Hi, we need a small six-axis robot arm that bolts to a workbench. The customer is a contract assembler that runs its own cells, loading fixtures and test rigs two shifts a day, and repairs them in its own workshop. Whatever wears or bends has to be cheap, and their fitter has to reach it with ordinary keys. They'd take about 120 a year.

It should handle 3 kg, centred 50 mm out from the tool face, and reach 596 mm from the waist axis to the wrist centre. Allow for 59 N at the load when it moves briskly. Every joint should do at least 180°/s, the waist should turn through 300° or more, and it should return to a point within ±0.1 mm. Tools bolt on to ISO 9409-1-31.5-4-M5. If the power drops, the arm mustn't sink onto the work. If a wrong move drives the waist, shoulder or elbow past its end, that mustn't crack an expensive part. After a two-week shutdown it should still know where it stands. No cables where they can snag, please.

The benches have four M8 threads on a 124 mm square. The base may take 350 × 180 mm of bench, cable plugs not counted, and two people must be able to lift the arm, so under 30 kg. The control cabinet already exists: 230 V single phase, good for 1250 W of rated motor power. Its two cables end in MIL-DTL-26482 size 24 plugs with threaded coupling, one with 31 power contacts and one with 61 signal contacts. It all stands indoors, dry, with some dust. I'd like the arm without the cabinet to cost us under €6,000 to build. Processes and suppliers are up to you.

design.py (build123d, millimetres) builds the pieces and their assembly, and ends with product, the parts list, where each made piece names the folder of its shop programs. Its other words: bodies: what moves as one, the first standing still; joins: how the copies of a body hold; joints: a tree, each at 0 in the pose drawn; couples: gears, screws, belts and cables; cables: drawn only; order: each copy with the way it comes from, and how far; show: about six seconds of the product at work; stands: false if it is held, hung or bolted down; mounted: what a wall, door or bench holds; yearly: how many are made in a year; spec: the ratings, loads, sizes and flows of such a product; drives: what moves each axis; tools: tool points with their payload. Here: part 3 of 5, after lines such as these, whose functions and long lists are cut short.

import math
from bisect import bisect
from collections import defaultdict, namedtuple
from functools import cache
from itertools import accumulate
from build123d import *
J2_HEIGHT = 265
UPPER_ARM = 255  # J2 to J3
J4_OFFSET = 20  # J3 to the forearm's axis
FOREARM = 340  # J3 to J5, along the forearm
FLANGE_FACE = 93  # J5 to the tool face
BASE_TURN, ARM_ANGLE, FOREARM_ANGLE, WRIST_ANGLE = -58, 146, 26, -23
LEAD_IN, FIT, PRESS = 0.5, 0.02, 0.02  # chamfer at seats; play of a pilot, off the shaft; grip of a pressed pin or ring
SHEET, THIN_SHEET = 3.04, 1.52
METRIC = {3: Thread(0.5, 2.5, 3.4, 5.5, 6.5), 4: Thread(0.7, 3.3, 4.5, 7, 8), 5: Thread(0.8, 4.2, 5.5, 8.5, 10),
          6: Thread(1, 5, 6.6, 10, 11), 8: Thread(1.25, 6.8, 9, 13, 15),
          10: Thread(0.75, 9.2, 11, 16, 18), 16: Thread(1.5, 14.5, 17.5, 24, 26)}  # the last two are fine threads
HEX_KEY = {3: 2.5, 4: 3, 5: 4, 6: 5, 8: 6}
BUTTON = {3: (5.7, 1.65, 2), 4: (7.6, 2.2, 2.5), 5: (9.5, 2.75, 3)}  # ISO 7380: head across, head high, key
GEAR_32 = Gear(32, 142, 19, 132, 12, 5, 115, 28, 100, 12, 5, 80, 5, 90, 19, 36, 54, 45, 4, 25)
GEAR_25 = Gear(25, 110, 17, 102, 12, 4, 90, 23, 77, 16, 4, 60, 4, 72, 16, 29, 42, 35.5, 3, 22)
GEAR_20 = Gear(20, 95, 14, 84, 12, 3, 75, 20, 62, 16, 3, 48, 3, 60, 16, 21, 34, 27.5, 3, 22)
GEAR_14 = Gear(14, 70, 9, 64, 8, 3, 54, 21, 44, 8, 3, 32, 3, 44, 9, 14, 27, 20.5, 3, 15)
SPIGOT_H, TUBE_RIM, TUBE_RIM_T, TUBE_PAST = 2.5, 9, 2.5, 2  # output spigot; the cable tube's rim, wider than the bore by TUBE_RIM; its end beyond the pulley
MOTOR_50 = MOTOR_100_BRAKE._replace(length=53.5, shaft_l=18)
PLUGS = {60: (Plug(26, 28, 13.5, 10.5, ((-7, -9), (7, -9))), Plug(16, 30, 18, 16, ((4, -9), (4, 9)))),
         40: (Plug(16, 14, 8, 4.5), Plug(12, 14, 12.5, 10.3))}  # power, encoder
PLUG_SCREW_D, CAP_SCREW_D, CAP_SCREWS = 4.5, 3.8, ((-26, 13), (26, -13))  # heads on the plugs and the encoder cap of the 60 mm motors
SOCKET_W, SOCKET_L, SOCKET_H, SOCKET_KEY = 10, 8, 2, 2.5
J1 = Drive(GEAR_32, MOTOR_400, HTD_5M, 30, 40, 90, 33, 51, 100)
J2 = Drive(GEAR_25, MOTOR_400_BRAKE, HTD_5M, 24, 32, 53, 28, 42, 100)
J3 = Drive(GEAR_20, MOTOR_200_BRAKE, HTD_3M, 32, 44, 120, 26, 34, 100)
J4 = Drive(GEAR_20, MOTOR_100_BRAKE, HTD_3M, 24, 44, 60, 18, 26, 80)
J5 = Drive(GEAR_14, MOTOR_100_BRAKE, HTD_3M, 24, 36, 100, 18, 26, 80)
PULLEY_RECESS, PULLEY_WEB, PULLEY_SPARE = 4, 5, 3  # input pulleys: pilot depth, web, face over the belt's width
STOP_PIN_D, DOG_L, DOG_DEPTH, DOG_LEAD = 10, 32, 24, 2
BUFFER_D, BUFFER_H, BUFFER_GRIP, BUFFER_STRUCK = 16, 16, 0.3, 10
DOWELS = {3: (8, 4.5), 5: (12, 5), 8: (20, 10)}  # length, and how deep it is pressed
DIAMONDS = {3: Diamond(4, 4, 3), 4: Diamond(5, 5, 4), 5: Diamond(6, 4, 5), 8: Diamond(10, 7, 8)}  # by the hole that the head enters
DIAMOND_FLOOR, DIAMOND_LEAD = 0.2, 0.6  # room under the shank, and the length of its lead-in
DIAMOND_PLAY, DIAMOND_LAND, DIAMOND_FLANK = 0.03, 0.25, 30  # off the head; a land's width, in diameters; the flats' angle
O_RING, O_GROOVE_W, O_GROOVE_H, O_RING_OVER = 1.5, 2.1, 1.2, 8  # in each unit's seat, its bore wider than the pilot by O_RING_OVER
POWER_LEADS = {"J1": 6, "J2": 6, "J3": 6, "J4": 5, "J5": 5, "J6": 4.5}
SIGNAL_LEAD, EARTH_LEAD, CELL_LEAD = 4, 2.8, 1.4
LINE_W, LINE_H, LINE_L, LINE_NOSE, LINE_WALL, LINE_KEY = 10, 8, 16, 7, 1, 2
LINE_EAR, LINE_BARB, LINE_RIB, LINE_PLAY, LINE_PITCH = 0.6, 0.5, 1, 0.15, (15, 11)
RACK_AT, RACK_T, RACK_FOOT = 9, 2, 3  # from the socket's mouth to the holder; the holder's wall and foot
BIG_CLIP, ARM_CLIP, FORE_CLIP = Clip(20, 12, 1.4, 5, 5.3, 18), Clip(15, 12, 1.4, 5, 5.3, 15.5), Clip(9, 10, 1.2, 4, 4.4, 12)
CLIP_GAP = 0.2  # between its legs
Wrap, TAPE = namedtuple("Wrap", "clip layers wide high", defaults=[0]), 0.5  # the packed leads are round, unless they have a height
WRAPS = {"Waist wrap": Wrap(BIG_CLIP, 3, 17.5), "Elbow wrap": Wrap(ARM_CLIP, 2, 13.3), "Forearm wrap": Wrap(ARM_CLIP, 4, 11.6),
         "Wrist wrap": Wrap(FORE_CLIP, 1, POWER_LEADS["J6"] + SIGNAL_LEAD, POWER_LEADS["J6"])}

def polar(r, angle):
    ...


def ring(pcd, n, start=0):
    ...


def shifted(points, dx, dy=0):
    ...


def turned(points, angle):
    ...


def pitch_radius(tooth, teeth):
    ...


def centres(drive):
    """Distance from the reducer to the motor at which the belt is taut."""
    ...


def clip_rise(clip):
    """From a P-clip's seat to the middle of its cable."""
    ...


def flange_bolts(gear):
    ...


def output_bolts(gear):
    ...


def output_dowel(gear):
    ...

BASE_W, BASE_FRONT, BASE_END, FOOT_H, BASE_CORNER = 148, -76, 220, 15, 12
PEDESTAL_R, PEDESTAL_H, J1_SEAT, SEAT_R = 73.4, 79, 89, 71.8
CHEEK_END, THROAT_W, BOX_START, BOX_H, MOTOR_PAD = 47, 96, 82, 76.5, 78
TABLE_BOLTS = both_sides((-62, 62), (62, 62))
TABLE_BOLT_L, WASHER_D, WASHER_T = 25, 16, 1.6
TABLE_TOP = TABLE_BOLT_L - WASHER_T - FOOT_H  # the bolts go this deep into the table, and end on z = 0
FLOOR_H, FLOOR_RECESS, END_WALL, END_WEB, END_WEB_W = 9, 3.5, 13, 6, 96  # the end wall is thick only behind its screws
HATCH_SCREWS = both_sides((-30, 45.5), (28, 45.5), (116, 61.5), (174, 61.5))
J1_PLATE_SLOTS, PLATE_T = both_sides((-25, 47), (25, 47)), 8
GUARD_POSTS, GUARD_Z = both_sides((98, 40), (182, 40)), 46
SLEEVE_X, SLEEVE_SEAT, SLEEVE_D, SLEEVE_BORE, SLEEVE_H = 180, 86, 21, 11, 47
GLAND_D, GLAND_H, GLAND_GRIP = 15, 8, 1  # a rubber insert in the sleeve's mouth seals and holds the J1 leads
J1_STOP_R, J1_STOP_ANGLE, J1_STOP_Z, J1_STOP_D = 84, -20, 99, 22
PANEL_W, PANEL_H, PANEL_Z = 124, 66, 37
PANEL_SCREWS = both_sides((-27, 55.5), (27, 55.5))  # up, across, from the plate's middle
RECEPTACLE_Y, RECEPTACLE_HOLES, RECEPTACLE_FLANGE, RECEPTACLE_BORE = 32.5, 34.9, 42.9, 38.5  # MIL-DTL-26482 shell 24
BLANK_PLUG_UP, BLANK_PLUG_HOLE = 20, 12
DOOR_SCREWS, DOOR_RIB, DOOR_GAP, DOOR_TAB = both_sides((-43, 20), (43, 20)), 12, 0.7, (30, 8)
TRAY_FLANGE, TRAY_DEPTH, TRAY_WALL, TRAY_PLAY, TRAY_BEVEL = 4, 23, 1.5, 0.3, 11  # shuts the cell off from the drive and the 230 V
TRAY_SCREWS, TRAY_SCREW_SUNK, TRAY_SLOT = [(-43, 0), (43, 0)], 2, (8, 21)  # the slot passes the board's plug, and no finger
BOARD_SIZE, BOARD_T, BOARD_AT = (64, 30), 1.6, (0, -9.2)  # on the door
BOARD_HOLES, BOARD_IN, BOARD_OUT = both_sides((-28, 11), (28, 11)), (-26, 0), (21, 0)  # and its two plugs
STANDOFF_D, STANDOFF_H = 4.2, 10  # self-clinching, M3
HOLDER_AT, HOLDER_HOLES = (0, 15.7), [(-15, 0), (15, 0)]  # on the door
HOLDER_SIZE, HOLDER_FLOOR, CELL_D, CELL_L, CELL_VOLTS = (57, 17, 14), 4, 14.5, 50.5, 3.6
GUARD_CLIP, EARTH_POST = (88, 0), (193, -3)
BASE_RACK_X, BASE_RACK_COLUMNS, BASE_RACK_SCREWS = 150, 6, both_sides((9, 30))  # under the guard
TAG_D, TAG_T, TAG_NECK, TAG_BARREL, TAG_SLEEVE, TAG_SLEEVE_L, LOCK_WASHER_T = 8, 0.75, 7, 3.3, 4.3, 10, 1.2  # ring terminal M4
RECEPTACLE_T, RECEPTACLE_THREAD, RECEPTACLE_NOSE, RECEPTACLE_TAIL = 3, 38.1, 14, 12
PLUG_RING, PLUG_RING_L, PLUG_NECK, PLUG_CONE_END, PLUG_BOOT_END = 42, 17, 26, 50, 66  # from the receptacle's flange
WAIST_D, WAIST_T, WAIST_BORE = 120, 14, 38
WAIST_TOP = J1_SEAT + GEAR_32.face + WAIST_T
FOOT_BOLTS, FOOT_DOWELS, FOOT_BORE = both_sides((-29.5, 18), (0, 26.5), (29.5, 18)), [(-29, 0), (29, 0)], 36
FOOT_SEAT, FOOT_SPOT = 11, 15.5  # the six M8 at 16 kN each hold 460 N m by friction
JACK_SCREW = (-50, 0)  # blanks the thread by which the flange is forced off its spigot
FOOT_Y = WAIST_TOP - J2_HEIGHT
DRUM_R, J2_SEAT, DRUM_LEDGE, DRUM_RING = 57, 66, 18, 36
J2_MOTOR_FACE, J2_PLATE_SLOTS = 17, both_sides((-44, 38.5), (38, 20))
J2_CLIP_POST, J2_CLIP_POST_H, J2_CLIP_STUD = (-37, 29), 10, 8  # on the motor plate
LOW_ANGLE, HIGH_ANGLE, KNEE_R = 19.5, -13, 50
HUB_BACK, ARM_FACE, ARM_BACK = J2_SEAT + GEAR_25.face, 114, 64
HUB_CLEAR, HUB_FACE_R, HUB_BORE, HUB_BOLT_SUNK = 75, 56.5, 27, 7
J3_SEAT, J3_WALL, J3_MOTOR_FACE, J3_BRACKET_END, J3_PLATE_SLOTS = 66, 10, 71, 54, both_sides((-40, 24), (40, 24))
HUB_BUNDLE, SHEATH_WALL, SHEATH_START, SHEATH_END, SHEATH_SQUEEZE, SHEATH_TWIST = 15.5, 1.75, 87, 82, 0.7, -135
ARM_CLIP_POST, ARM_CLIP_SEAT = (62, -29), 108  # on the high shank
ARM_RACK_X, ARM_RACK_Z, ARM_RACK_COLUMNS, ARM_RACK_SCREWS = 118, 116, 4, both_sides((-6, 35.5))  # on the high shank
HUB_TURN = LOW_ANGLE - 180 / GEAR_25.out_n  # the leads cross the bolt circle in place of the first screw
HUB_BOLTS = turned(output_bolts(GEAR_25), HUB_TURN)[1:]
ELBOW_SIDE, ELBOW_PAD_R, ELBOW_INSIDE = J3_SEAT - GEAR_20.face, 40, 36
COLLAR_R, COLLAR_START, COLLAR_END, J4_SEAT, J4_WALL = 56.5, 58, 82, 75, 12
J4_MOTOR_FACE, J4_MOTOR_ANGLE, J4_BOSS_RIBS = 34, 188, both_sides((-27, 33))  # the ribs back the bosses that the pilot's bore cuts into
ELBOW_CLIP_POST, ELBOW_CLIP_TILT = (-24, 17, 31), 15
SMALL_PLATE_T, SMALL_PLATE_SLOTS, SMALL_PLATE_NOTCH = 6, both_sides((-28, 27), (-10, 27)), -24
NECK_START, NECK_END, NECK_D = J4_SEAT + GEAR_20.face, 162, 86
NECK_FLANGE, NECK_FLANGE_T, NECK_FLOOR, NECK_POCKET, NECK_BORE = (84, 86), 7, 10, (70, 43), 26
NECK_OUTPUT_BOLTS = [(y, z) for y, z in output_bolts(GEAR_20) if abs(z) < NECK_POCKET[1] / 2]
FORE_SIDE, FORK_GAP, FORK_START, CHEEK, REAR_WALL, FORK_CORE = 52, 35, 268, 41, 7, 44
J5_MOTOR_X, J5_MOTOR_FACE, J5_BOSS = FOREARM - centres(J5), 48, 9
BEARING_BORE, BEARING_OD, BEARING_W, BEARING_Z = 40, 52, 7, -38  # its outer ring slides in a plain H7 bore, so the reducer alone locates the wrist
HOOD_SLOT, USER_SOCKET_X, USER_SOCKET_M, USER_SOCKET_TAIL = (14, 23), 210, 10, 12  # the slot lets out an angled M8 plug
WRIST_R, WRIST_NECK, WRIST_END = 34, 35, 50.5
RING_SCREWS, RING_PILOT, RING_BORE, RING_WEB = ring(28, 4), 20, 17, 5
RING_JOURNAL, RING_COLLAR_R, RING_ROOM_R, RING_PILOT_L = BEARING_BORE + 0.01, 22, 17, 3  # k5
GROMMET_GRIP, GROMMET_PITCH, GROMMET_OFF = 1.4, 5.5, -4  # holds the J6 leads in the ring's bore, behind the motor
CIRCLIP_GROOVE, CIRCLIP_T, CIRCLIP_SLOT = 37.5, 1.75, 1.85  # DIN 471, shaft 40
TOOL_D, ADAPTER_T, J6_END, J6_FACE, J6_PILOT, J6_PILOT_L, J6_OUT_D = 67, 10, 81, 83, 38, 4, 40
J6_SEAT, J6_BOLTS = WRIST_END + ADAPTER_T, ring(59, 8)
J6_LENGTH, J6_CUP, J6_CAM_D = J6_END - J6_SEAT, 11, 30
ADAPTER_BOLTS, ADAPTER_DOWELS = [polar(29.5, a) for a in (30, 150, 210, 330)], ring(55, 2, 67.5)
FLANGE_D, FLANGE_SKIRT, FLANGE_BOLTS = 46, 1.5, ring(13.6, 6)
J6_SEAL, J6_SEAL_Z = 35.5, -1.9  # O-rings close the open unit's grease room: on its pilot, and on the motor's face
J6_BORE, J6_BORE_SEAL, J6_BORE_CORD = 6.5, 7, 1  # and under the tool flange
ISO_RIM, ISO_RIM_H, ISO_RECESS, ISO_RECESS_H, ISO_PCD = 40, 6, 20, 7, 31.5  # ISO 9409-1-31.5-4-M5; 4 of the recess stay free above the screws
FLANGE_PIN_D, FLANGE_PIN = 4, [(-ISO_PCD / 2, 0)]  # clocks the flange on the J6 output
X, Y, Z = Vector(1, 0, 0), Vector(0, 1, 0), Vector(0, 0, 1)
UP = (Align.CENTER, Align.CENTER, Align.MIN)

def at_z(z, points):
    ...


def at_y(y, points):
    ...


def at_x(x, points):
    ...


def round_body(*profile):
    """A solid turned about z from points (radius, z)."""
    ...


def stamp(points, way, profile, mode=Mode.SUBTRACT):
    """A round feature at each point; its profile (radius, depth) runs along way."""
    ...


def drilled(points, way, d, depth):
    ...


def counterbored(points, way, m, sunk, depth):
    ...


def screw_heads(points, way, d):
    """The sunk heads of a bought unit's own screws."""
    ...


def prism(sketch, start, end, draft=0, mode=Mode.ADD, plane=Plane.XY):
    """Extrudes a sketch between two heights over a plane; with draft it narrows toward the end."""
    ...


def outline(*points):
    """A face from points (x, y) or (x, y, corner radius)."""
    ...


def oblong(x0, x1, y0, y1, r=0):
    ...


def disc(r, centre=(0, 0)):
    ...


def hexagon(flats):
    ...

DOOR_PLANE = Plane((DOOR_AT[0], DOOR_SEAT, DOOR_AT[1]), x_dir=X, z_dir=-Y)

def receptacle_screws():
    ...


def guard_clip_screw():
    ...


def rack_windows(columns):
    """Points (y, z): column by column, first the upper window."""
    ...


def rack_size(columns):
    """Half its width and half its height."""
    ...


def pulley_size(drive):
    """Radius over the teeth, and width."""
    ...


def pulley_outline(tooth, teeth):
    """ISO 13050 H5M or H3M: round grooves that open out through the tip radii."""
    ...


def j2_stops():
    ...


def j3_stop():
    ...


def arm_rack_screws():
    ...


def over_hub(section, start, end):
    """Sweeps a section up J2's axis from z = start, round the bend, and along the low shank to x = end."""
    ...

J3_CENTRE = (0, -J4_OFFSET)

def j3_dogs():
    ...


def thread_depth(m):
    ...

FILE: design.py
def make_reducer_input(gear):
    bore, r = gear.bore / 2, gear.hub / 2 - FIT / 2
    with BuildPart() as shaft:
        add(round_body((bore, -gear.end), (r - 0.3, -gear.end), (r, 0.3 - gear.end), (r, gear.ring / 2 - 0.1), (bore, gear.ring / 2 - 0.1)))
        drilled(at_z(-gear.end, ring(gear.in_pcd, 6)), Z, gear.in_m, thread_depth(gear.in_m))
    return shaft.part


def make_o_ring(bore, cord=O_RING):
    with BuildPart() as seal:
        Torus((bore + cord) / 2, cord / 2)
    return seal.part


def make_j6_reducer_housing():
    """Cup type, with its own output bearing; z = 0 lies on the adapter."""
    r, pilot, out = TOOL_D / 2, J6_PILOT / 2 - FIT / 2, J6_OUT_D / 2 + 0.05
    with BuildPart() as housing:
        add(round_body((J6_CAM_D / 2 + 0.05, -J6_PILOT_L), (pilot - LEAD_IN, -J6_PILOT_L), (pilot, LEAD_IN - J6_PILOT_L), (pilot, 0), (r - LEAD_IN, 0), (r, LEAD_IN),
                       (r, J6_LENGTH - 1), (r - 1, J6_LENGTH), (out, J6_LENGTH), (out, J6_CUP), (J6_CAM_D / 2 + 0.05, J6_CUP)))
        drilled(at_z(0, J6_BOLTS), Z, METRIC[3].clear, J6_LENGTH)
        root, (low, high) = J6_PILOT / 2 - O_GROOVE_H, (J6_SEAL_Z + side * O_GROOVE_W / 2 for side in (-1, 1))
        add(round_body((root, low), (J6_PILOT / 2, low), (J6_PILOT / 2, high), (root, high)), mode=Mode.SUBTRACT)
    return housing.part


def make_j6_reducer_output():
    face, r = J6_FACE - J6_SEAT, J6_OUT_D / 2 - FIT / 2
    with BuildPart() as output:
        add(round_body((J6_BORE / 2, J6_CUP + 0.05), (r, J6_CUP + 0.05), (r, face - 0.3), (r - 0.3, face), (J6_BORE / 2, face)))
        drilled([(0, 0, face)], -Z, J6_BORE_SEAL + 2.2 * J6_BORE_CORD, 0.8 * J6_BORE_CORD)
        drilled(at_z(face, FLANGE_BOLTS), -Z, 3, thread_depth(3))
        drilled(at_z(face, FLANGE_PIN), -Z, FLANGE_PIN_D, 1.5 * FLANGE_PIN_D)
    return output.part


def make_j6_wave_generator():
    """Keyed on the motor's shaft and drawn against its end."""
    end = MOTOR_50.shaft_l - ADAPTER_T
    with BuildPart() as cam:
        prism(disc(J6_CAM_D / 2), -J6_PILOT_L + 1, J6_CUP - 0.1)
        prism(keyed_bore(MOTOR_50), -J6_PILOT_L, end, mode=Mode.SUBTRACT)
        drilled([(0, 0, end)], Z, METRIC[3].clear, J6_CUP)
    return cam.part


# ================================================================ bought: servo motors, plugs, pulleys and belts
def motor_outline(motor):
    """The square frame, with room at its corners for the screws and their key."""
    with BuildSketch() as sketch:
        Rectangle(motor.frame, motor.frame)
        with PolarLocations(motor.pcd / 2 + 10, 4, 45):
            SlotCenterToCenter(20, METRIC[motor.m].head + 1, mode=Mode.SUBTRACT)
        offset(amount=-0.8)
        offset(amount=0.8)
    return sketch.sketch


def socket_outline(grip=0):
    """Keyed by one cut corner."""
    w, l = SOCKET_W / 2 - grip, SOCKET_L / 2 - grip
    return outline((-l, -w), (l, -w), (l, w - SOCKET_KEY), (l - SOCKET_KEY, w), (-l, w))


def sockets(motor):
    """Where the power and the encoder plug sit; their leads leave along the plug's x."""
    if motor is MOTOR_50:
        return [Plane((0, 0, -motor.length), x_dir=X, z_dir=-Z)]
    power, encoder = PLUGS[motor.frame]
    rear = motor.crown - motor.length
    return [Plane((motor.frame / 2, 0, z), x_dir=Z, z_dir=X) for z in (rear + encoder.long + 2 + power.long / 2, rear + encoder.long / 2)]


def magnets(motor):
    """The length of the rotor's core."""
    return 0.35 * motor.length


def make_motor_case(motor):
    half = motor.frame / 2
    with BuildPart() as case:
        prism(oblong(-half, half, -half, half, 3), 0, -motor.flange)
        prism(motor_outline(motor), -motor.flange, motor.cap - motor.length)
        prism(disc(motor.pilot / 2 - FIT / 2), 0, motor.pilot_h)
        drilled(at_z(0, ring(motor.pcd, 4, 45)), -Z, METRIC[motor.m].clear, motor.flange)
        drilled([(0, 0, motor.pilot_h)], -Z, motor.shaft + 0.06, motor.pilot_h + motor.length - motor.cap - 3)
        prism(disc(motor.frame / 4 + 0.5), 0.5 - motor.flange - 3, -motor.flange - 3.5 - magnets(motor), mode=Mode.SUBTRACT)
        for plane in sockets(motor)[:-1]:
            prism(socket_outline(), 0, SOCKET_H, plane=plane)
    return case.part


def make_encoder(motor):
    with BuildPart() as cap:
        prism(motor_outline(motor), motor.cap - motor.length, motor.crown - motor.length)
        stamp([(0, 0, -motor.length)], Z, ((0.38 * motor.frame, 0), (0.4 * motor.frame, 1), (0.4 * motor.frame, motor.crown)), Mode.ADD)
        prism(socket_outline(), 0, SOCKET_H, plane=sockets(motor)[-1])
        if motor.frame == 60:
            screw_heads(at_z(motor.crown - motor.length, CAP_SCREWS), Z, CAP_SCREW_D)
    return cap.part


def key_top(motor):
    return motor.shaft / 2 + 0.4 * motor.key


def make_rotor(motor):
    with BuildPart() as rotor:
        prism(disc(motor.shaft / 2 - 0.005), motor.cap + 3.05 - motor.length, motor.shaft_l)
        chamfer(rotor.edges().sort_by(Axis.Z)[-1], LEAD_IN)
        prism(disc(motor.frame / 4), -motor.flange - 3, -motor.flange - 3 - magnets(motor))
        prism(oblong(0, key_top(motor), -motor.key / 2, motor.key / 2), motor.pilot_h + 1.5, motor.shaft_l - 2)
        if motor is MOTOR_50:
            drilled([(0, 0, motor.shaft_l)], -Z, 3, thread_depth(3))
    return rotor.part


def keyed_bore(motor):
    with BuildSketch() as sketch:
        Circle(motor.shaft / 2)
        add(oblong(0, key_top(motor) + 0.2, -motor.key / 2, motor.key / 2))
    return sketch.sketch


def make_plug(plug):
    with BuildPart() as body:
        prism(oblong(-plug.long / 2, plug.long / 2, -plug.wide / 2, plug.wide / 2, 2), 0, plug.high)
        chamfer(body.faces().sort_by(Axis.Z)[-1].edges(), 0.2)
        prism(socket_outline(PRESS), 0, SOCKET_H, mode=Mode.SUBTRACT)
        screw_heads(at_z(plug.high, plug.screws), -Z, PLUG_SCREW_D)
    return body.part


def line_outline(inset=0, key=0):
    """Across an in-line plug; power and signal plugs have opposite corners cut."""
    w, h = LINE_W / 2 - inset, LINE_H / 2 - inset
    return outline(*[(key * y, z) for y, z in ((-w, -h), (w, -h), (w, h - LINE_KEY), (w - LINE_KEY, h), (-w, h))]) if key else oblong(-w, w, -h, h)


def make_line_plug(key):
    """As it sits in its socket."""
    with BuildPart() as plug:
        prism(line_outline(), -RACK_AT, LINE_NOSE - RACK_AT - LINE_L, plane=Plane.YZ)
        prism(line_outline(LINE_WALL - PRESS, key), -RACK_AT, LINE_NOSE - RACK_AT, plane=Plane.YZ)
    return plug.part

def make_line_socket(key):
    """Its two spring ears snap through the holder's wall, whose front lies on x = 0."""
    w, start = LINE_W / 2, 1 - RACK_AT
    inner, outer = w + LINE_EAR, w + 2 * LINE_EAR
    ear = ((start, w), (start + 2, w), (start + 2, inner), (RACK_T, inner), (RACK_T, outer), (-0.05, outer), (-0.05, outer + LINE_PLAY + LINE_BARB), (-3, outer), (start, outer))
    with BuildPart() as socket:
        prism(line_outline(), -RACK_AT, LINE_L - RACK_AT, plane=Plane.YZ)
        prism(line_outline(LINE_WALL, key), -RACK_AT, LINE_NOSE - RACK_AT, mode=Mode.SUBTRACT, plane=Plane.YZ)
        for side in (1, -1):
            prism(outline(*[(x, side * y) for x, y in ear]), -LINE_H / 4, LINE_H / 4)
        prism(oblong(RACK_T, RACK_T + 1.5, -3, 3), -LINE_H / 2 - LINE_RIB, LINE_H / 2 + LINE_RIB)
    return socket.part


def grommet_holes():
    """Across the wrist: the power lead, then the encoder lead."""
    return (-GROMMET_PITCH / 2, POWER_LEADS["J6"]), (GROMMET_PITCH / 2, SIGNAL_LEAD)


def make_grommet():
    """Slit to go round its leads; the slits are closed by the squeeze."""
    with BuildPart() as grommet:
        prism(disc((RING_BORE + GROMMET_GRIP) / 2), -RING_PILOT_L, RING_WEB)
        for y, d in grommet_holes():
            drilled([(GROMMET_OFF, -y, RING_WEB)], -Z, d, RING_WEB + RING_PILOT_L)
    return grommet.part


def make_sleeve_grommet():
    """z = 0 lies in the mouth of the lead sleeve."""
    with BuildPart() as grommet:
        prism(disc((GLAND_D + GLAND_GRIP) / 2), 0, -GLAND_H)
        for plug, d in zip(PLUGS[J1.motor.frame], (POWER_LEADS["J1"], SIGNAL_LEAD)):
            drilled([(centres(J1) + J1.motor.frame / 2 + plug.lead - SLEEVE_X, 0, 0)], -Z, d, GLAND_H)
    return grommet.part


def make_motor_pulley(drive):
    """Flanged, with a keyway and a set screw; the hub's end lies on z = 0."""
    tooth = drive.tooth
    start = tooth.hub_l + tooth.flange
    with BuildPart() as pulley:
        prism(pulley_outline(tooth, drive.small), start, start + tooth.face)
        prism(disc(drive.hub / 2), 0, tooth.hub_l)
        for z in (tooth.hub_l, start + tooth.face):
            prism(disc(drive.rim / 2), z, z + tooth.flange)
        prism(keyed_bore(drive.motor), 0, start + tooth.face + tooth.flange, mode=Mode.SUBTRACT)
        drilled([(0, 0, tooth.hub_l / 2)], X, 4, drive.hub)
    return pulley.part


def belt_run(drive):
    """Pitch radii, the angle at which the runs close in, and their length."""
    big, small = pitch_radius(drive.tooth, drive.large), pitch_radius(drive.tooth, drive.small)
    a = math.asin((big - small) / centres(drive))
    return big, small, a, centres(drive) * math.cos(a)


def on_belt(drive, s, h):
    """The point s along the loop, clockwise from the top of the large pulley, and h outside the pitch line."""
    (big, small, a, run), c = belt_run(drive), centres(drive)
    if s < run:
        return (big + h) * math.sin(a) + s * math.cos(a), (big + h) * math.cos(a) - s * math.sin(a)
    if (s := s - run) < small * (math.pi - 2 * a):
        return shifted([polar(small + h, 90 - math.degrees(a + s / small))], c)[0]
    if (s := s - small * (math.pi - 2 * a)) < run:
        return c + (small + h) * math.sin(a) - s * math.cos(a), -(small + h) * math.cos(a) - s * math.sin(a)
    return polar(big + h, math.degrees(a - (s - run) / big) - 90)


def make_belt(drive):
    tooth, (big, small, a, _), c = drive.tooth, belt_run(drive), centres(drive)
    form = [(-u, depth) for u, depth in tooth.outline[::-1]] + list(tooth.outline)
    start, end = polar(big + tooth.back, 90 - math.degrees(a)), shifted([polar(small + tooth.back, 90 - math.degrees(a))], c)[0]
    with BuildPart() as belt:
        with BuildSketch():
            with BuildLine():
                Line(start, end)
                ThreePointArc(end, (c + small + tooth.back, 0), (end[0], -end[1]))
                Line((end[0], -end[1]), (start[0], -start[1]))
                ThreePointArc((start[0], -start[1]), (-big - tooth.back, 0), start)
            make_face()
            Polygon(*[on_belt(drive, (k + 0.5) * tooth.pitch + u, -tooth.land - depth) for k in range(drive.belt) for u, depth in form][::-1], align=None, mode=Mode.SUBTRACT)
        extrude(amount=tooth.width / 2, both=True)
    return belt.part


# ================================================================ bought: bearing, stops, connectors, cell, clips and fasteners
def make_bearing_outer_ring():
    return round_body((BEARING_OD / 2 - 2, 0), (BEARING_OD / 2, 0), (BEARING_OD / 2, BEARING_W), (BEARING_OD / 2 - 2, BEARING_W))


def make_bearing_inner_ring():
    """With the balls and their seals."""
    r, seal = BEARING_BORE / 2, BEARING_OD / 2 - 2.03
    return round_body((r, 0), (r + 2, 0), (r + 2, 0.3), (seal, 0.3), (seal, BEARING_W - 0.3), (r + 2, BEARING_W - 0.3), (r + 2, BEARING_W), (r, BEARING_W))


def make_circlip():
    inner, back, lug, gap = CIRCLIP_GROOVE / 2, 4.4, 6, 5.6
    with BuildPart() as clip:
        with BuildSketch():
            add(disc(inner + 0.8 * back, (0, 0.2 * back)))
            add(oblong(-gap / 2 - 5, gap / 2 + 5, -inner - lug, 0))
            Circle(inner + lug, mode=Mode.INTERSECT)
            Circle(inner, mode=Mode.SUBTRACT)
            add(oblong(-gap / 2, gap / 2, -inner - lug, 0), mode=Mode.SUBTRACT)
            with Locations((-5.3, -21.6), (5.3, -21.6)):
                Circle(1.25, mode=Mode.SUBTRACT)
        extrude(amount=CIRCLIP_T)
    return clip.part


def make_buffer():
    bore, r = (STOP_PIN_D - BUFFER_GRIP) / 2, BUFFER_D / 2
    return round_body((bore, 0), (r, 0), (r, BUFFER_H - LEAD_IN), (r - LEAD_IN, BUFFER_H), (bore, BUFFER_H))


def make_receptacle():
    """MIL-DTL-26482 shell 24 with threaded coupling, box mounting; z = 0 lies on the plate."""
    half, nose = RECEPTACLE_FLANGE / 2, RECEPTACLE_T + RECEPTACLE_NOSE
    with BuildPart() as shell:
        prism(oblong(-half, half, -half, half, 4), 0, RECEPTACLE_T)
        prism(disc(RECEPTACLE_THREAD / 2), 0, -RECEPTACLE_TAIL)
        prism(disc(RECEPTACLE_THREAD / 2), RECEPTACLE_T, nose)
        drilled([(0, 0, nose)], -Z, 32, 10)
        prism(oblong(-1.5, 1.5, 14.5, 17), nose - 10, nose)  # key
        drilled(at_z(0, ring(RECEPTACLE_HOLES * math.sqrt(2), 4, 45)), Z, METRIC[3].clear, RECEPTACLE_T)
    return shell.part


def make_cable_plug():
    """Coupling ring, back shell and clamp; z = 0 lies on the receptacle's flange."""
    r, neck, start = PLUG_RING / 2, PLUG_NECK / 2, 3.5
    with BuildPart() as plug:
        stamp([(0, 0, 0)], Z, ((r - 1, start), (r, start + 1), (r, start + PLUG_RING_L - 1), (r - 1, start + PLUG_RING_L), (r - 2.5, start + PLUG_RING_L), (r - 2.5, start + PLUG_RING_L + 4),
                               (neck, PLUG_CONE_END - 3), (neck, PLUG_CONE_END), (neck + 2, PLUG_CONE_END), (neck + 2, PLUG_CONE_END + 5)), Mode.ADD)
        drilled([(0, 0, start)], Z, RECEPTACLE_THREAD, RECEPTACLE_NOSE - start)
        drilled([(0, 0, PLUG_CONE_END + 1)], Z, PLUG_NECK, 5)
    return plug.part


def make_boot():
    r = PLUG_NECK / 2
    return round_body((0, PLUG_CONE_END + 1), (r, PLUG_CONE_END + 1), (r, PLUG_BOOT_END - 1), (r - 1, PLUG_BOOT_END), (7, PLUG_BOOT_END), (7, PLUG_BOOT_END - 6), (0, PLUG_BOOT_END - 6))


def make_hole_plug():
    shank, barb = BLANK_PLUG_HOLE / 2 - 0.05, BLANK_PLUG_HOLE / 2 + 0.32
    with BuildPart() as plug:
        add(round_body((0, 1.5), (6, 1.5), (7.75, 1.1), (7.75, 0), (shank, 0), (shank, -SHEET), (barb, -SHEET - 0.4), (shank - 0.5, -9.5), (shank - 1.1, -9.5), (shank - 1.1, 0), (0, 0)))
        for angle in (0, 90):
            prism(Rot(0, 0, angle) * oblong(-8, 8, -0.75, 0.75), -0.8, -9.5, mode=Mode.SUBTRACT)
    return plug.part


def make_user_socket():
    """M8 A-coded, front mount in M10 x 0.75."""
    with BuildPart() as socket:
        prism(hexagon(12), 0, 3)
        prism(disc(USER_SOCKET_M / 2), 0, -USER_SOCKET_TAIL)
        add(round_body((2.7, -4), (4, -4), (4, 3), (2.7, 3)), mode=Mode.SUBTRACT)
    return socket.part


def make_earth_terminal():
    """The ring lies on z = 0, and the wire leaves along x."""
    with BuildPart() as tag:
        prism(disc(TAG_D / 2), 0, TAG_T)
        prism(oblong(0, TAG_NECK, -1.4, 1.4), 0, TAG_T)
        stamp([(TAG_NECK - 0.8, 0, TAG_BARREL / 2)], X, ((TAG_BARREL / 2, 0), (TAG_BARREL / 2, 0.8), (TAG_SLEEVE / 2, 0.8), (TAG_SLEEVE / 2, 0.8 + TAG_SLEEVE_L)), Mode.ADD)
        drilled([(TAG_NECK + 4, 0, TAG_BARREL / 2)], X, TAG_BARREL, TAG_SLEEVE_L)
        drilled([(0, 0, 0)], Z, 4.3, TAG_T)
    return tag.part


def make_cell_holder():
    long, wide, high = HOLDER_SIZE
    with BuildPart() as holder:
        Box(long, wide, high, align=UP)
        drilled([(-CELL_L / 2, 0, HOLDER_FLOOR + CELL_D / 2)], X, CELL_D, CELL_L)
        prism(oblong(-CELL_L / 2, CELL_L / 2, 0.3 - CELL_D / 2, CELL_D / 2 - 0.3), high, HOLDER_FLOOR + CELL_D / 2, mode=Mode.SUBTRACT)
        counterbored(at_z(high, HOLDER_HOLES), -Z, 3, high - 2, high)
    return holder.part


def make_cell():
    return round_body((0, 0), (CELL_D / 2, 0), (CELL_D / 2, CELL_L - 1.3), (2.5, CELL_L - 1.3), (2.5, CELL_L), (0, CELL_L))


def make_p_clip(size):
    """The lower leg lies on z = 0, the cable runs along y above the origin, and the screw stands at +x."""
    r, bend, end = size.d / 2 + size.band / 2, 1 + size.band / 2, size.reach + size.wide / 2  # to the middle of the band
    upper = 1.5 * size.band + CLIP_GAP
    fall = math.degrees(math.asin((clip_rise(size) - upper - bend) / (r + bend)))
    knee = polar(r + bend, fall)[0]
    with BuildPart() as clip:
        with BuildLine(Plane.XZ) as path:
            Line((end, size.band / 2), (0, size.band / 2))
            CenterArc((0, clip_rise(size)), r, -90, -270 - fall)
            CenterArc((knee, upper + bend), bend, 180 - fall, 90 + fall)
            Line((knee, upper), (end, upper))
        with BuildSketch(Plane((end, 0, size.band / 2), x_dir=Y, z_dir=-X)):
            Rectangle(size.wide, size.band)
        sweep(path=path.line)
        drilled([(size.reach, 0, 0)], Z, size.hole, 2 * size.band + 1)
        fillet(clip.edges().filter_by(Axis.Z).group_by(Axis.X)[-1], 0.4 * size.wide)
    return clip.part


def make_wrap(wrap):
    """As wound, before its clip squeezes it; it shares the clip's origin."""
    with BuildPart() as tape:
        with BuildSketch(Plane.XZ):
            with Locations((0, clip_rise(wrap.clip))):
                for grow, mode in ((2 * wrap.layers * TAPE, Mode.ADD), (0, Mode.SUBTRACT)):
                    if wrap.high:
                        SlotOverall(wrap.wide + grow, wrap.high + grow, mode=mode)
                    else:
                        Circle((wrap.wide + grow) / 2, mode=mode)
        extrude(amount=wrap.clip.wide / 2, both=True)
    return tape.part


def make_hub_sheath():
    """As shrunk and laid, in the axes of the low shank; the leads show through it as ridges."""
    with BuildSketch() as outside:
        for name, (r, angle) in SHEATH_SLOTS.items():
            add(disc(LEADS[name] / 2 + 2 * SHEATH_WALL, polar(r, angle + SHEATH_TWIST)))
        offset(amount=-SHEATH_WALL)
    with BuildSketch() as section:
        add(outside.sketch)
        offset(amount=-SHEATH_WALL, mode=Mode.SUBTRACT)
    return over_hub(section.sketch, SHEATH_START, SHEATH_END)


def make_clip_standoff():
    r, pitch, high = BIG_CLIP.m / 2, METRIC[BIG_CLIP.m].pitch, J2_CLIP_POST_H
    with BuildPart() as post:
        stamp([(0, 0, 0)], Z, ((4.08, 0), (4.72, 0.64), (4.72, high - 0.64), (4.08, high)), Mode.ADD)
        prism(Rot(0, 0, 30) * hexagon(8), 0, high, mode=Mode.INTERSECT)
        stamp([(0, 0, 0)], -Z, ((r - 0.65 * pitch, 0), (r - 0.65 * pitch, 1.5 * pitch), (r, 1.5 * pitch), (r, J2_CLIP_STUD - 0.6 * pitch), (r - 0.6 * pitch, J2_CLIP_STUD)), Mode.ADD)
        drilled([(0, 0, high)], -Z, BIG_CLIP.m, high - 1.5)
    return post.part


def make_board_standoff():
    return round_body((1.5, 0), (STANDOFF_D / 2, 0), (STANDOFF_D / 2, STANDOFF_H), (1.5, STANDOFF_H))


def make_lock_nut():
    with BuildPart() as nut:
        prism(hexagon(8), 0, 4.7)
        stamp([(0, 0, 0)], Z, ((3.75, 4.7), (3.2, 6.2)), Mode.ADD)
        drilled([(0, 0, 0)], Z, 5, 6.2)
    return nut.part


def make_lock_washer():
    return round_body((2.05, 0), (3.5, 0), (3.5, LOCK_WASHER_T), (2.05, LOCK_WASHER_T))


def make_cap_screw(m, length):
    r = METRIC[m].head / 2
    with BuildPart() as screw:
        stamp([(0, 0, 0)], Z, ((0.38 * m, -length), (m / 2, 0.12 * m - length), (m / 2, 0), (r, 0), (r, 0.9 * m), (r - 0.08 * m, m)), Mode.ADD)
        prism(hexagon(HEX_KEY[m]), m, 0.45 * m, mode=Mode.SUBTRACT)
    return screw.part


def make_button_screw(m, length):
    head, high, key = BUTTON[m]
    with BuildPart() as screw:
        with BuildSketch(Plane.XZ):
            with BuildLine():
                Polyline((0.2 * head, high), (0, high), (0, -length), (0.38 * m, -length), (m / 2, 0.12 * m - length), (m / 2, 0), (head / 2, 0), (head / 2, 0.15 * high))
                RadiusArc((head / 2, 0.15 * high), (0.2 * head, high), -0.55 * head)
            make_face()
        revolve(axis=Axis.Z)
        prism(hexagon(key), high, 0.3 * high, mode=Mode.SUBTRACT)
    return screw.part


def make_set_screw(m, length):
    with BuildPart() as screw:
        stamp([(0, 0, 0)], Z, ((0.38 * m, -length), (m / 2, 0.12 * m - length), (m / 2, 0)), Mode.ADD)
        prism(hexagon(m / 2), 0, -m / 2, mode=Mode.SUBTRACT)
    return screw.part


def make_washer():
    return round_body((4.2, 0), (WASHER_D / 2, 0), (WASHER_D / 2, WASHER_T), (4.2, WASHER_T))


def make_stop_dog():
    r = STOP_PIN_D / 2
    return round_body((0, 0), (r - DOG_LEAD * math.tan(math.radians(15)), 0), (r, DOG_LEAD), (r, DOG_L - LEAD_IN), (r - LEAD_IN, DOG_L), (0, DOG_L))


def make_pin(d, length):
    return round_body((0, 0), (0.4 * d, 0), (d / 2, 0.1 * d), (d / 2, length - 0.1 * d), (0.4 * d, length), (0, length))


def make_diamond_pin(d):
    """The shank stands on z = 0; the head bears along y, and is relieved along x."""
    (shank_d, shank, head), r, land = DIAMONDS[d], (d - DIAMOND_PLAY) / 2, DIAMOND_LAND * d / 2
    edge, slope = math.sqrt(r * r - land * land), math.tan(math.radians(DIAMOND_FLANK))
    with BuildPart() as pin:
        add(round_body((0, shank), (r, shank), (r, shank + head - LEAD_IN), (r - LEAD_IN, shank + head), (0, shank + head)))
        wide, long = land + edge * slope, edge + land / slope
        prism(outline((wide, 0), (0, long), (-wide, 0), (0, -long)), shank, shank + head, mode=Mode.INTERSECT)
        add(round_body((0, 0), ((shank_d - DIAMOND_LEAD) / 2, 0), (shank_d / 2, DIAMOND_LEAD), (shank_d / 2, shank), (0, shank)))
    return pin.part


# ================================================================ where the links stand
def frame(origin, z, x=None):
    return Location(Plane(origin, x_dir=x, z_dir=z))


def spun(angle):
    return Rot(0, 0, angle)


FLIPPED = Rot(180, 0, 0)
UNTURNED, TABLE = Location(), Pos(0, 0, TABLE_TOP)
BASE = TABLE * spun(BASE_TURN)
WAIST = TABLE * Pos(0, 0, WAIST_TOP - WAIST_T)
SHOULDER = TABLE * Location(Plane.XZ) * Pos(0, J2_HEIGHT)
ARM = SHOULDER * spun(ARM_ANGLE)
ELBOW = ARM * Pos(UPPER_ARM, 0) * spun(FOREARM_ANGLE - ARM_ANGLE) * Pos(0, J4_OFFSET)  # the neck's and the forearm's too
WRIST = ELBOW * Pos(FOREARM, 0) * spun(WRIST_ANGLE)
TOOL = WRIST * frame((WRIST_END, 0, 0), X, Y)
PANEL = BASE * frame((BASE_END, 0, PANEL_Z), X, Y)

# unit: the reducer's seat, with x toward the motor; face: the motor's face along the unit's z; facing: the way its shaft points;
# plugs: how the motor is turned on its plate; output: how the output is turned against the housing; plate: how the plate is turned
Stage = namedtuple("Stage", "drive on moves unit face facing plugs output plate", defaults=[0])
STAGES = {
    "J1": Stage(J1, "base", "shoulder", BASE * Pos(0, 0, J1_SEAT), MOTOR_PAD + PLATE_T - J1_SEAT, -1, 0, -BASE_TURN),
    "J2": Stage(J2, "shoulder", "upper arm", SHOULDER * frame((0, 0, J2_SEAT), Z, -Y), J2_MOTOR_FACE - J2_SEAT, 1, 180, ARM_ANGLE + HUB_TURN + 270),
    "J3": Stage(J3, "upper arm", "elbow", ARM * Pos(UPPER_ARM, 0, J3_SEAT) * spun(180 + HIGH_ANGLE) * FLIPPED, J3_SEAT - J3_MOTOR_FACE, -1, 0,
                ARM_ANGLE + 180 + HIGH_ANGLE - FOREARM_ANGLE),
    "J4": Stage(J4, "elbow", "forearm", ELBOW * frame((J4_SEAT, 0, 0), X, Y) * spun(J4_MOTOR_ANGLE), J4_MOTOR_FACE - J4_SEAT, 1, -90, 90 - J4_MOTOR_ANGLE),
    "J5": Stage(J5, "forearm", "wrist", ELBOW * frame((FOREARM, 0, CHEEK + GEAR_14.ring), -Z, -X), CHEEK + GEAR_14.ring - J5_MOTOR_FACE, -1, 180, 180 - WRIST_ANGLE, 180)}


def plate_place(axis):
    stage = STAGES[axis]
    return stage.unit * Pos(centres(stage.drive), 0, stage.face) * (UNTURNED if stage.facing > 0 else FLIPPED) * spun(stage.plate)


def motor_place(axis):
    return TOOL * spun(-90) if axis == "J6" else plate_place(axis) * spun(STAGES[axis].plugs)


def point(place, p=(0, 0, 0)):
    return (place * Pos(*p)).position


def way(place, direction=Z):
    return point(place, direction) - point(place)


def listed(vector):
    return [round(v, 6) for v in vector]


# ================================================================ copies, bodies and the order of assembly
PLACES, BODIES, JOINS, ORDER = defaultdict(list), defaultdict(list), [], []


def copy(body, name, place):
    PLACES[name].append(place)
    BODIES[body].append(f"{name}-{len(PLACES[name])}")
    return BODIES[body][-1]


def put(steps, copies, direction, travel=150):
    steps.append({"put": copies, "from": listed(direction), "travel": travel})
    return copies


def fit(steps, body, name, place, direction=Z, travel=150):
    """One piece, which comes along a direction of its own."""
    return put(steps, [copy(body, name, place)], way(place, direction), travel)[0]


def fasten(steps, body, name, place, points, direction=Z, travel=150):
    """Screws or pins at points of a place; they come from direction."""
    return put(steps, [copy(body, name, place * frame(p, direction)) for p in points], way(place, direction), travel)


def press_diamond(steps, body, d, into, place, centre, points, direction=Z):
    """Diamond pins pressed into a copy, each with its relief toward the centre that locates the joint."""
    for p in map(Vector, points):
        at = place * frame(p - direction * DIAMONDS[d].shank_l, direction, p - Vector(centre))
        JOINS.append([fit(steps, body, f"Diamond pin {d}", at), into, "press"])


def press_pair(steps, body, d, into, place, points, direction=Z):
    """A round dowel and a diamond pin, pressed into a copy."""
    (dowel, diamond), (length, depth) = map(Vector, points), DOWELS[d]
    JOINS.append([*fasten(steps, body, f"Pin {d}x{length}", place, [dowel - direction * depth], direction), into, "press"])
    press_diamond(steps, body, d, into, place, dowel, [diamond], direction)


def fit_dogs(steps, body, into, place, points, direction=Z):
    feet = [Vector(p) - direction * DOG_DEPTH for p in points]
    JOINS.extend([dog, into, "press"] for dog in fasten(steps, body, "Stop dog", place, feet, direction))


def fit_buffers(steps, body, into, place, points, direction=Z, pin="Buffer pin", sleeve="Buffer"):
    """A sleeve is pushed onto its pin at the bench, flush with the tip, and then sets how deep the pin goes."""
    for p in points:
        group, at = [], place * frame(p, direction)
        core = fit(group, body, pin, at)
        JOINS.extend([[fit(group, body, sleeve, at), core, "press"], [core, into, "glue"]])
        bring(steps, f"{core} with sleeve", group, way(at), 150)


def bring(steps, name, group, direction, travel=200):
    steps.append({"group": name, "steps": group})
    put(steps, ["@" + name], direction, travel)


def by_path(steps, *moves):
    """The last step takes several straight moves, counted from its place outward."""
    if moves:
        steps[-1] = {"put": steps[-1]["put"], "path": [listed(move) for move in moves]}


def phases(drive):
    """How far the large and the small pulley are turned to mesh with the belt."""
    _, small, a, run = belt_run(drive)
    return 90 - math.degrees(a) + 180 / drive.large, 90 - math.degrees(a + (drive.tooth.pitch / 2 - run) / small)


def belt_height(drive):
    return PULLEY_RECESS - drive.gear.end - pulley_size(drive)[1] / 2


PULLEYS = {"J1": "J1 pulley", "J2": "J2 pulley", "J3": "Elbow pulley", "J4": "Elbow pulley", "J5": "J5 pulley"}
TUBES = {"J1": "J1 cable tube", "J2": "J2 cable tube", "J3": "Elbow cable tube", "J4": "Elbow cable tube"}
PLATES = {"J1": "J1 motor plate", "J2": "J2 motor plate", "J3": "J3 motor plate", "J4": "Small motor plate", "J5": "Small motor plate"}
RING_SCREW = {GEAR_32: "Screw M5x30", GEAR_25: "Screw M4x25", GEAR_20: "Screw M3x20", GEAR_14: "Screw M3x14"}
PULLEY_SCREW = {3: 10, 4: 12}
# A belt is tensioned by drawing its motor along the slots with a force gauge (J5's by its screw), and locking it: J1 180, J2 240, J3 110, J4 and J5 70 N.
PART = {}  # the copies that couples and drives name, by axis and role


def fit_reducer(steps, axis):
    stage, group = STAGES[axis], []
    gear, unit = stage.drive.gear, stage.unit
    output, shaft = unit * spun(stage.output), unit * spun(phases(stage.drive)[0])
    _, PART[axis, "output"], PART[axis, "input"] = put(group, [copy(stage.on, f"{axis} reducer housing", unit), copy(stage.moves, f"{axis} reducer output", output),
                                                             copy(f"{axis} input", f"{axis} reducer input", shaft)], way(unit))
    end = shaft * Pos(0, 0, -gear.end) * FLIPPED
    PART[axis, "pulley"] = fit(group, f"{axis} input", PULLEYS[axis], end)
    fasten(group, f"{axis} input", f"Screw M{gear.in_m}x{PULLEY_SCREW[gear.in_m]}", end, at_z(PULLEY_WEB, ring(gear.in_pcd, 6)))
    if gear is GEAR_14:  # goes in output first
        bring(steps, f"{axis} reducer", group, way(unit, -Z))
        fasten(steps, stage.on, RING_SCREW[gear], unit, at_z(0, flange_bolts(gear)), -Z)
        return
    fit(group, stage.on, f"O-ring {gear.pilot + O_RING_OVER}", unit * Pos(0, 0, O_GROOVE_H / 2), -Z)
    bring(steps, f"{axis} reducer", group, way(unit))
    fasten(steps, stage.on, RING_SCREW[gear], unit, at_z(gear.ring, flange_bolts(gear)))


def fit_tube(steps, axis):
    stage = STAGES[axis]
    fit(steps, stage.moves, TUBES[axis], stage.unit * Pos(0, 0, stage.drive.gear.face + SPIGOT_H))


def start_motor(axis, body, rotor):
    """The bare motor, as the first step of a group."""
    group, place = [], motor_place(axis)
    PART[axis, "motor"], PART[axis, "encoder"], PART[axis, "rotor"] = put(
        group, [copy(body, f"{axis} motor", place), copy(body, f"{axis} encoder", place), copy(f"{axis} rotor", f"{axis} rotor", rotor)], way(place))
    return group


def plug_places(axis):
    motor = MOTOR_50 if axis == "J6" else STAGES[axis].drive.motor
    return [motor_place(axis) * Location(plane) for plane in sockets(motor)]


def fit_plugs(steps, axis, out=None):
    stage = STAGES[axis]
    for kind, place, host in zip(("Power", "Encoder"), plug_places(axis), ("motor", "encoder")):
        JOINS.append([fit(steps, stage.on, f"{kind} plug {stage.drive.motor.frame}", place), PART[axis, host], "press"])  # pushed on, and locked by its own screws
        if out:
            by_path(steps, way(place) * (SOCKET_H + 1), out)


def motor_group(axis):
    """A motor with its pulley, on its plate. The belts of J2 to J5 hang on it, and slide onto the flangeless large pulley as it goes in."""
    stage = STAGES[axis]
    drive, motor, tooth = stage.drive, stage.drive.motor, stage.drive.tooth
    rotor = plate_place(axis) * spun(stage.facing * phases(drive)[1] - stage.plate)
    hub = rotor * Pos(0, 0, stage.facing * (belt_height(drive) - stage.face) - tooth.face / 2 - tooth.flange - tooth.hub_l)
    group = start_motor(axis, stage.on, rotor)
    PART[axis, "motor pulley"] = fit(group, f"{axis} rotor", f"{axis} motor pulley", hub)
    fasten(group, f"{axis} rotor", "Set screw M4x4", hub, [(key_top(motor) + 4, 0, tooth.hub_l / 2)], X)
    fit(group, stage.on, PLATES[axis], plate_place(axis))
    fasten(group, stage.on, "Screw M5x14" if motor.m == 5 else "Screw M4x10", plate_place(axis), at_z(-motor.flange, ring(motor.pcd, 4, 45)), -Z)
    if axis != "J1":
        fit_belt(group, axis)
    return group


def fit_belt(steps, axis):
    stage = STAGES[axis]
    PART[axis, "belt"] = copy(stage.on, f"{axis} belt", stage.unit * Pos(0, 0, belt_height(stage.drive)))
    steps.append({"put": [PART[axis, "belt"]], "in_place": "wound"})  # endless, and slack while it is looped over the motor pulley's flange


def fit_clip(steps, body, wrap, place, *path, screw=10):
    clip = WRAPS[wrap].clip
    band = fit(steps, body, f"P-clip {clip.d}", place * Pos(-clip.reach, 0, 0))
    by_path(steps, *path)
    tape = copy(body, wrap, place * Pos(-clip.reach, 0, 0))
    steps.append({"put": [tape], "in_place": "wound"})
    JOINS.append([tape, band, "clamp"])
    fasten(steps, body, f"Button screw M{clip.m}x{screw}", place, [(0, 0, 2 * clip.band + CLIP_GAP)])


GUARD = BASE * Pos(0, 0, GUARD_Z - SHEET)
TRAY = BASE * Location(DOOR_PLANE)
DOOR = TRAY * Pos(0, 0, -TRAY_FLANGE - SHEET)
BOARD = DOOR * Pos(*BOARD_AT, STANDOFF_H)
HOLDER = DOOR * Pos(*HOLDER_AT, SHEET)
EARTH = BASE * frame((*EARTH_POST, GUARD_Z), -Z, -Y)
RECEPTACLES = [PANEL * Pos(side * RECEPTACLE_Y, 0, SHEET) for side in (-1, 1)]  # power, signals
LOW_SHANK, HIGH_SHANK = ARM * spun(LOW_ANGLE), ARM * Pos(UPPER_ARM, 0) * spun(180 + HIGH_ANGLE)
ELBOW_CLIP = ELBOW * frame(ELBOW_CLIP_POST, -X, Z) * spun(ELBOW_CLIP_TILT)
BASE_RACK, ARM_RACK = GUARD * Pos(BASE_RACK_X, 0, -rack_size(BASE_RACK_COLUMNS)[1] - RACK_FOOT), HIGH_SHANK * Pos(ARM_RACK_X, 0, ARM_RACK_Z)
# The lead in each window of the two socket holders
BASE_LEADS = dict(zip((None, "J6 power", "J5 power", "J4 power", "J2 power", "J3 power", "J4 encoder", "J6 encoder", "J2 encoder", "J3 encoder", "J5 encoder", "user"),
                      rack_windows(BASE_RACK_COLUMNS)))
ARM_LEADS = dict(zip(("J6 power", "J4 power", "J4 encoder", "J5 power", "J6 encoder", "user", None, "J5 encoder"), rack_windows(ARM_RACK_COLUMNS)))
del BASE_LEADS[None], ARM_LEADS[None]


def line_kind(name):
    return "Power" if name.endswith("power") else "Signal"


def fit_sockets(steps, body, holder, rack, leads):
    for name, (y, z) in leads.items():
        JOINS.append([fit(steps, body, f"{line_kind(name)} line socket", rack * Pos(0, y, z), X, 30), holder, "snap"])
        PART[body, name] = JOINS[-1][0]


def fit_line_plugs(steps, body, rack, leads):
    for name, (y, z) in leads.items():
        JOINS.append([fit(steps, body, f"{line_kind(name)} line plug", rack * Pos(0, y, z), -X, 30), PART[body, name], "press"])  # pushed in, and latched


def build_base(steps):
    base = fit(steps, "base", "Base", BASE)
    sleeve = fit(steps, "base", "Lead sleeve", BASE * Pos(SLEEVE_X, 0, SLEEVE_SEAT))
    JOINS.append([fit(steps, "base", "Sleeve grommet", BASE * Pos(SLEEVE_X, 0, SLEEVE_SEAT + SLEEVE_H)), sleeve, "press"])
    fit_buffers(steps, "base", base, BASE, [(*polar(J1_STOP_R, J1_STOP_ANGLE), J1_STOP_Z)])
    fit_reducer(steps, "J1")
    motor = motor_group("J1")
    fit_plugs(motor, "J1")
    bring(steps, "J1 drive", motor, Z)
    fasten(steps, "base", "Screw M5x16", plate_place("J1"), at_z(0, J1_PLATE_SLOTS), -Z)
    fit_belt(steps, "J1")  # through the open floor, and then onto the large pulley from below with the motor slid in


def lay_harness(steps):
    """From the wrist down: each run is threaded plug first through its hollow shafts, plugged in and clipped."""
    fit_clip(steps, "elbow", "Elbow wrap", ELBOW_CLIP, way(ELBOW, (-6, 0, 0)), way(ELBOW, (0, 0, -12)), way(ELBOW, -X) * 100)
    group = []
    fit_sockets(group, "upper arm", fit(group, "upper arm", "Arm socket holder", ARM_RACK), ARM_RACK, ARM_LEADS)
    fit_line_plugs(group, "upper arm", ARM_RACK, ARM_LEADS)
    bring(steps, "arm sockets", group, way(ARM))
    fasten(steps, "upper arm", "Button screw M3x8", ARM, at_z(ARM_FACE + RACK_FOOT, arm_rack_screws()))
    fit_clip(steps, "upper arm", "Elbow wrap", HIGH_SHANK * Pos(*ARM_CLIP_POST, ARM_CLIP_SEAT) * spun(-90))
    fit(steps, "upper arm", "Hub sheath", LOW_SHANK)
    fit_clip(steps, "shoulder", "Waist wrap", plate_place("J2") * frame((*J2_CLIP_POST, -J2_CLIP_POST_H), -Z, -Y), way(SHOULDER, (-14, 17, 0)), way(SHOULDER, -Z) * 150)

    guard, sockets_group = [], []
    fit(guard, "base", "Belt guard", GUARD)
    fit_sockets(sockets_group, "base", fit(sockets_group, "base", "Base socket holder", BASE_RACK), BASE_RACK, BASE_LEADS)
    bring(guard, "base sockets", sockets_group, -Z)
    fasten(guard, "base", "Button screw M3x6", GUARD, at_z(-RACK_FOOT, shifted(BASE_RACK_SCREWS, BASE_RACK_X)), -Z)
    fit_line_plugs(guard, "base", BASE_RACK, BASE_LEADS)
    fit_clip(guard, "base", "Waist wrap", GUARD * frame((*guard_clip_screw(), 0), -Z, Y), screw=12)
    fasten(guard, "base", "Lock nut", GUARD, [(*guard_clip_screw(), SHEET)])
    bring(steps, "guard", guard, -Z)
    fasten(steps, "base", "Screw M4x10", GUARD, at_z(0, GUARD_POSTS), -Z)

def close_base(steps):
    for name, z in (("Earth terminal", 0), ("Lock washer", TAG_T), ("Screw M4x8", TAG_T + LOCK_WASHER_T)):
        fit(steps, "base", name, EARTH * Pos(0, 0, z))
    plate = fit(steps, "base", "Connector plate", PANEL)
    fasten(steps, "base", "Button screw M4x10", PANEL, [(across, up, SHEET) for up, across in PANEL_SCREWS])
    for name, place in zip(("Power receptacle", "Signal receptacle"), RECEPTACLES):
        fit(steps, "base", name, place)
    fasten(steps, "base", "Button screw M3x6", PANEL, at_z(SHEET + RECEPTACLE_T, receptacle_screws()))
    JOINS.append([fit(steps, "base", "Hole plug", PANEL * Pos(0, BLANK_PLUG_UP, SHEET)), plate, "snap"])
    build_battery_door(steps)
    liner = copy("base", "Floor liner", BASE * Pos(0, 0, FLOOR_H))
    steps.append({"put": [liner], "in_place": "opened"})  # bowed to pass the hatch, it springs flat between the walls
    JOINS.append([liner, "Base-1", "rests"])
    cover = BASE * Pos(0, 0, FLOOR_RECESS - THIN_SHEET)
    fit(steps, "base", "Bottom cover", cover, -Z)
    fasten(steps, "base", "Button screw M3x6", cover, at_z(0, HATCH_SCREWS), -Z)
    for name, z in (("Washer", FOOT_H), ("Table bolt", FOOT_H + WASHER_T)):  # on site, from the sides, under the waist flange's ear
        for side in (1, -1):
            fasten(steps, "base", name, BASE, at_z(z, [p for p in TABLE_BOLTS if p[1] * side > 0]))
            by_path(steps, Z * (TABLE_BOLT_L + 2), way(BASE, Y) * side * 400)


def build_battery_door(steps):
    fit(steps, "base", "Battery tray", TRAY, -Z)
    fasten(steps, "base", "Button screw M3x6", TRAY, at_z(TRAY_SCREW_SUNK - TRAY_FLANGE, TRAY_SCREWS), -Z)
    group = []
    door = fit(group, "base", "Battery door", DOOR)
    posts = [copy("base", "Board standoff", DOOR * Pos(*p)) for p in shifted(BOARD_HOLES, *BOARD_AT)]
    JOINS.extend([post, door, "press"] for post in put(group, posts, way(DOOR, -Z)))  # self-clinching; their heads sink into the sheet
    fit(group, "base", "Battery board", BOARD)
    fasten(group, "base", "Button screw M3x6", BOARD, at_z(BOARD_T, BOARD_HOLES))
    holder = fit(group, "base", "Cell holder", HOLDER)
    fasten(group, "base", "Button screw M3x5", HOLDER, at_z(2, HOLDER_HOLES))
    JOINS.append([fit(group, "base", "Cell", HOLDER * frame((-CELL_L / 2, 0, HOLDER_FLOOR + CELL_D / 2), X, Z), X), holder, "snap"])
    bring(steps, "door", group, way(DOOR, -Z))
    fasten(steps, "base", "Button screw M3x12", DOOR, at_z(0, DOOR_SCREWS), -Z)


def build_shoulder(steps):
    fit_tube(steps, "J1")
    group = []
    flange = fit(group, "shoulder", "Waist flange", WAIST)
    press_diamond(group, "shoulder", GEAR_32.dowel, flange, WAIST, (0, 0, 0), at_z(0, output_dowel(GEAR_32)), -Z)
    fit_dogs(group, "shoulder", flange, WAIST, [(*polar(J1_STOP_R, J1_STOP_ANGLE), 0)], -Z)
    press_pair(group, "shoulder", 8, flange, WAIST, at_z(WAIST_T, FOOT_DOWELS))
    fasten(group, "shoulder", "Screw M6x10", WAIST, at_z(WAIST_T, [JACK_SCREW]))
    bring(steps, "waist", group, Z)
    fasten(steps, "shoulder", "Screw M5x16", WAIST, at_z(WAIST_T - 5.5, output_bolts(GEAR_32)))
    group = []
    fit_buffers(group, "shoulder", fit(group, "shoulder", "Shoulder", SHOULDER), SHOULDER, at_z(J2_SEAT, j2_stops()), sleeve="Shoulder buffer")
    bring(steps, "column", group, Z)
    fasten(steps, "shoulder", "Screw M8x22", SHOULDER, at_y(FOOT_Y + FOOT_SEAT, FOOT_BOLTS), Y, 220)
    fit_reducer(steps, "J2")
    motor, plate = motor_group("J2"), plate_place("J2")
    fit_plugs(motor, "J2")
    fasten(motor, "shoulder", "Clip standoff", plate, at_z(0, [J2_CLIP_POST]), -Z)
    bring(steps, "J2 drive", motor, way(SHOULDER, -Z))
    fasten(steps, "shoulder", "Screw M4x16", plate, at_z(0, J2_PLATE_SLOTS), -Z)


def build_upper_arm(steps):
    fit_tube(steps, "J2")
    group = []
    arm = fit(group, "upper arm", "Upper arm", ARM)
    press_diamond(group, "upper arm", GEAR_25.dowel, arm, ARM, (0, 0, HUB_BACK), at_z(HUB_BACK, turned(output_dowel(GEAR_25), HUB_TURN + 180)), -Z)
    fit_buffers(group, "upper arm", arm, ARM, at_z(ARM_BACK, j3_stop()), -Z, "Elbow buffer pin")
    fit_reducer(group, "J3")
    motor = motor_group("J3")
    fit_plugs(motor, "J3")
    bring(group, "J3 drive", motor, way(ARM))
    fasten(group, "upper arm", "Screw M4x16", plate_place("J3"), at_z(PLATE_T, J3_PLATE_SLOTS))
    bring(steps, "arm", group, way(ARM), 300)
    fasten(steps, "upper arm", "Screw M4x25", ARM, at_z(ARM_FACE - HUB_BOLT_SUNK, HUB_BOLTS))


def build_elbow(steps):
    fit_tube(steps, "J3")
    group = []
    housing = fit(group, "elbow", "Elbow", ELBOW)
    press_diamond(group, "elbow", GEAR_20.dowel, housing, ELBOW, (*J3_CENTRE, ELBOW_SIDE), at_z(ELBOW_SIDE, shifted(output_dowel(GEAR_20), *J3_CENTRE)))
    fit_dogs(group, "elbow", housing, ELBOW, at_z(ELBOW_SIDE, j3_dogs()))
    bring(steps, "elbow housing", group, way(ELBOW, -Z))
    fasten(steps, "elbow", "Screw M3x16", ELBOW, at_z(ELBOW_INSIDE, shifted(output_bolts(GEAR_20), *J3_CENTRE)), -Z)
    fit_reducer(steps, "J4")
    motor = motor_group("J4")
    fit_plugs(motor, "J4")
    bring(steps, "J4 drive", motor, way(ELBOW, -X))
    fasten(steps, "elbow", "Screw M3x12", plate_place("J4"), at_z(0, SMALL_PLATE_SLOTS), -Z)
    fit_tube(steps, "J4")
    group = []
    neck = fit(group, "forearm", "Neck", ELBOW, X)
    press_diamond(group, "forearm", GEAR_20.dowel, neck, ELBOW, (NECK_START, 0, 0), at_x(NECK_START, turned(output_dowel(GEAR_20), 90)), -X)
    bring(steps, "neck with pin", group, way(ELBOW, X), 150)
    fasten(steps, "forearm", "Screw M3x16", ELBOW, at_x(NECK_START + NECK_FLOOR, NECK_OUTPUT_BOLTS), X)


def build_tool_end(steps):
    """The J6 motor, its reducer and the flange, into the wrist body."""
    motor, seat_place = start_motor("J6", "wrist", TOOL), TOOL * Pos(0, 0, ADAPTER_T)
    adapter = []
    fit(adapter, "wrist", "J6 adapter", TOOL)
    fit(adapter, "wrist", f"O-ring {J6_SEAL}", TOOL * Pos(0, 0, O_GROOVE_H / 2), -Z)
    bring(motor, "adapter", adapter, way(TOOL))
    fasten(motor, "wrist", "Screw M4x12", TOOL, at_z(-MOTOR_50.flange, ring(MOTOR_50.pcd, 4, 45)), -Z)
    JOINS.append([fit(motor, "wrist", "J6 plug", plug_places("J6")[0]), PART["J6", "encoder"], "press"])  # pushed on, and latched
    bring(steps, "J6 drive", motor, way(TOOL))
    fasten(steps, "wrist", "Screw M3x12", TOOL, at_z(ADAPTER_T - 4, ADAPTER_BOLTS))
    unit, flange = [], TOOL * Pos(0, 0, J6_FACE - WRIST_END)
    _, PART["J6", "output"], PART["J6", "input"] = put(unit, [copy("wrist", "J6 reducer housing", seat_place), copy("flange", "J6 reducer output", seat_place),
                                                            copy("J6 rotor", "J6 wave generator", seat_place)], way(TOOL))
    fit(unit, "wrist", f"O-ring {J6_SEAL}", seat_place * Pos(0, 0, J6_SEAL_Z), -Z)
    bring(steps, "J6 reducer", unit, way(TOOL))
    fasten(steps, "J6 rotor", "Screw M3x8", seat_place, [(0, 0, J6_CUP - 0.1)])
    fasten(steps, "wrist", "Screw M3x30", seat_place, at_z(J6_LENGTH, J6_BOLTS))
    fit(steps, "flange", f"O-ring {J6_BORE_SEAL}", flange * Pos(0, 0, -0.4 * J6_BORE_CORD))
    group = []
    press_diamond(group, "flange", FLANGE_PIN_D, fit(group, "flange", "Tool flange", flange), flange, (0, 0, 0), at_z(0, FLANGE_PIN), -Z)
    bring(steps, "flange with pin", group, way(TOOL))
    fasten(steps, "flange", "Screw M3x8", flange, at_z(FLANGE_FACE - J6_FACE - ISO_RECESS_H, FLANGE_BOLTS))
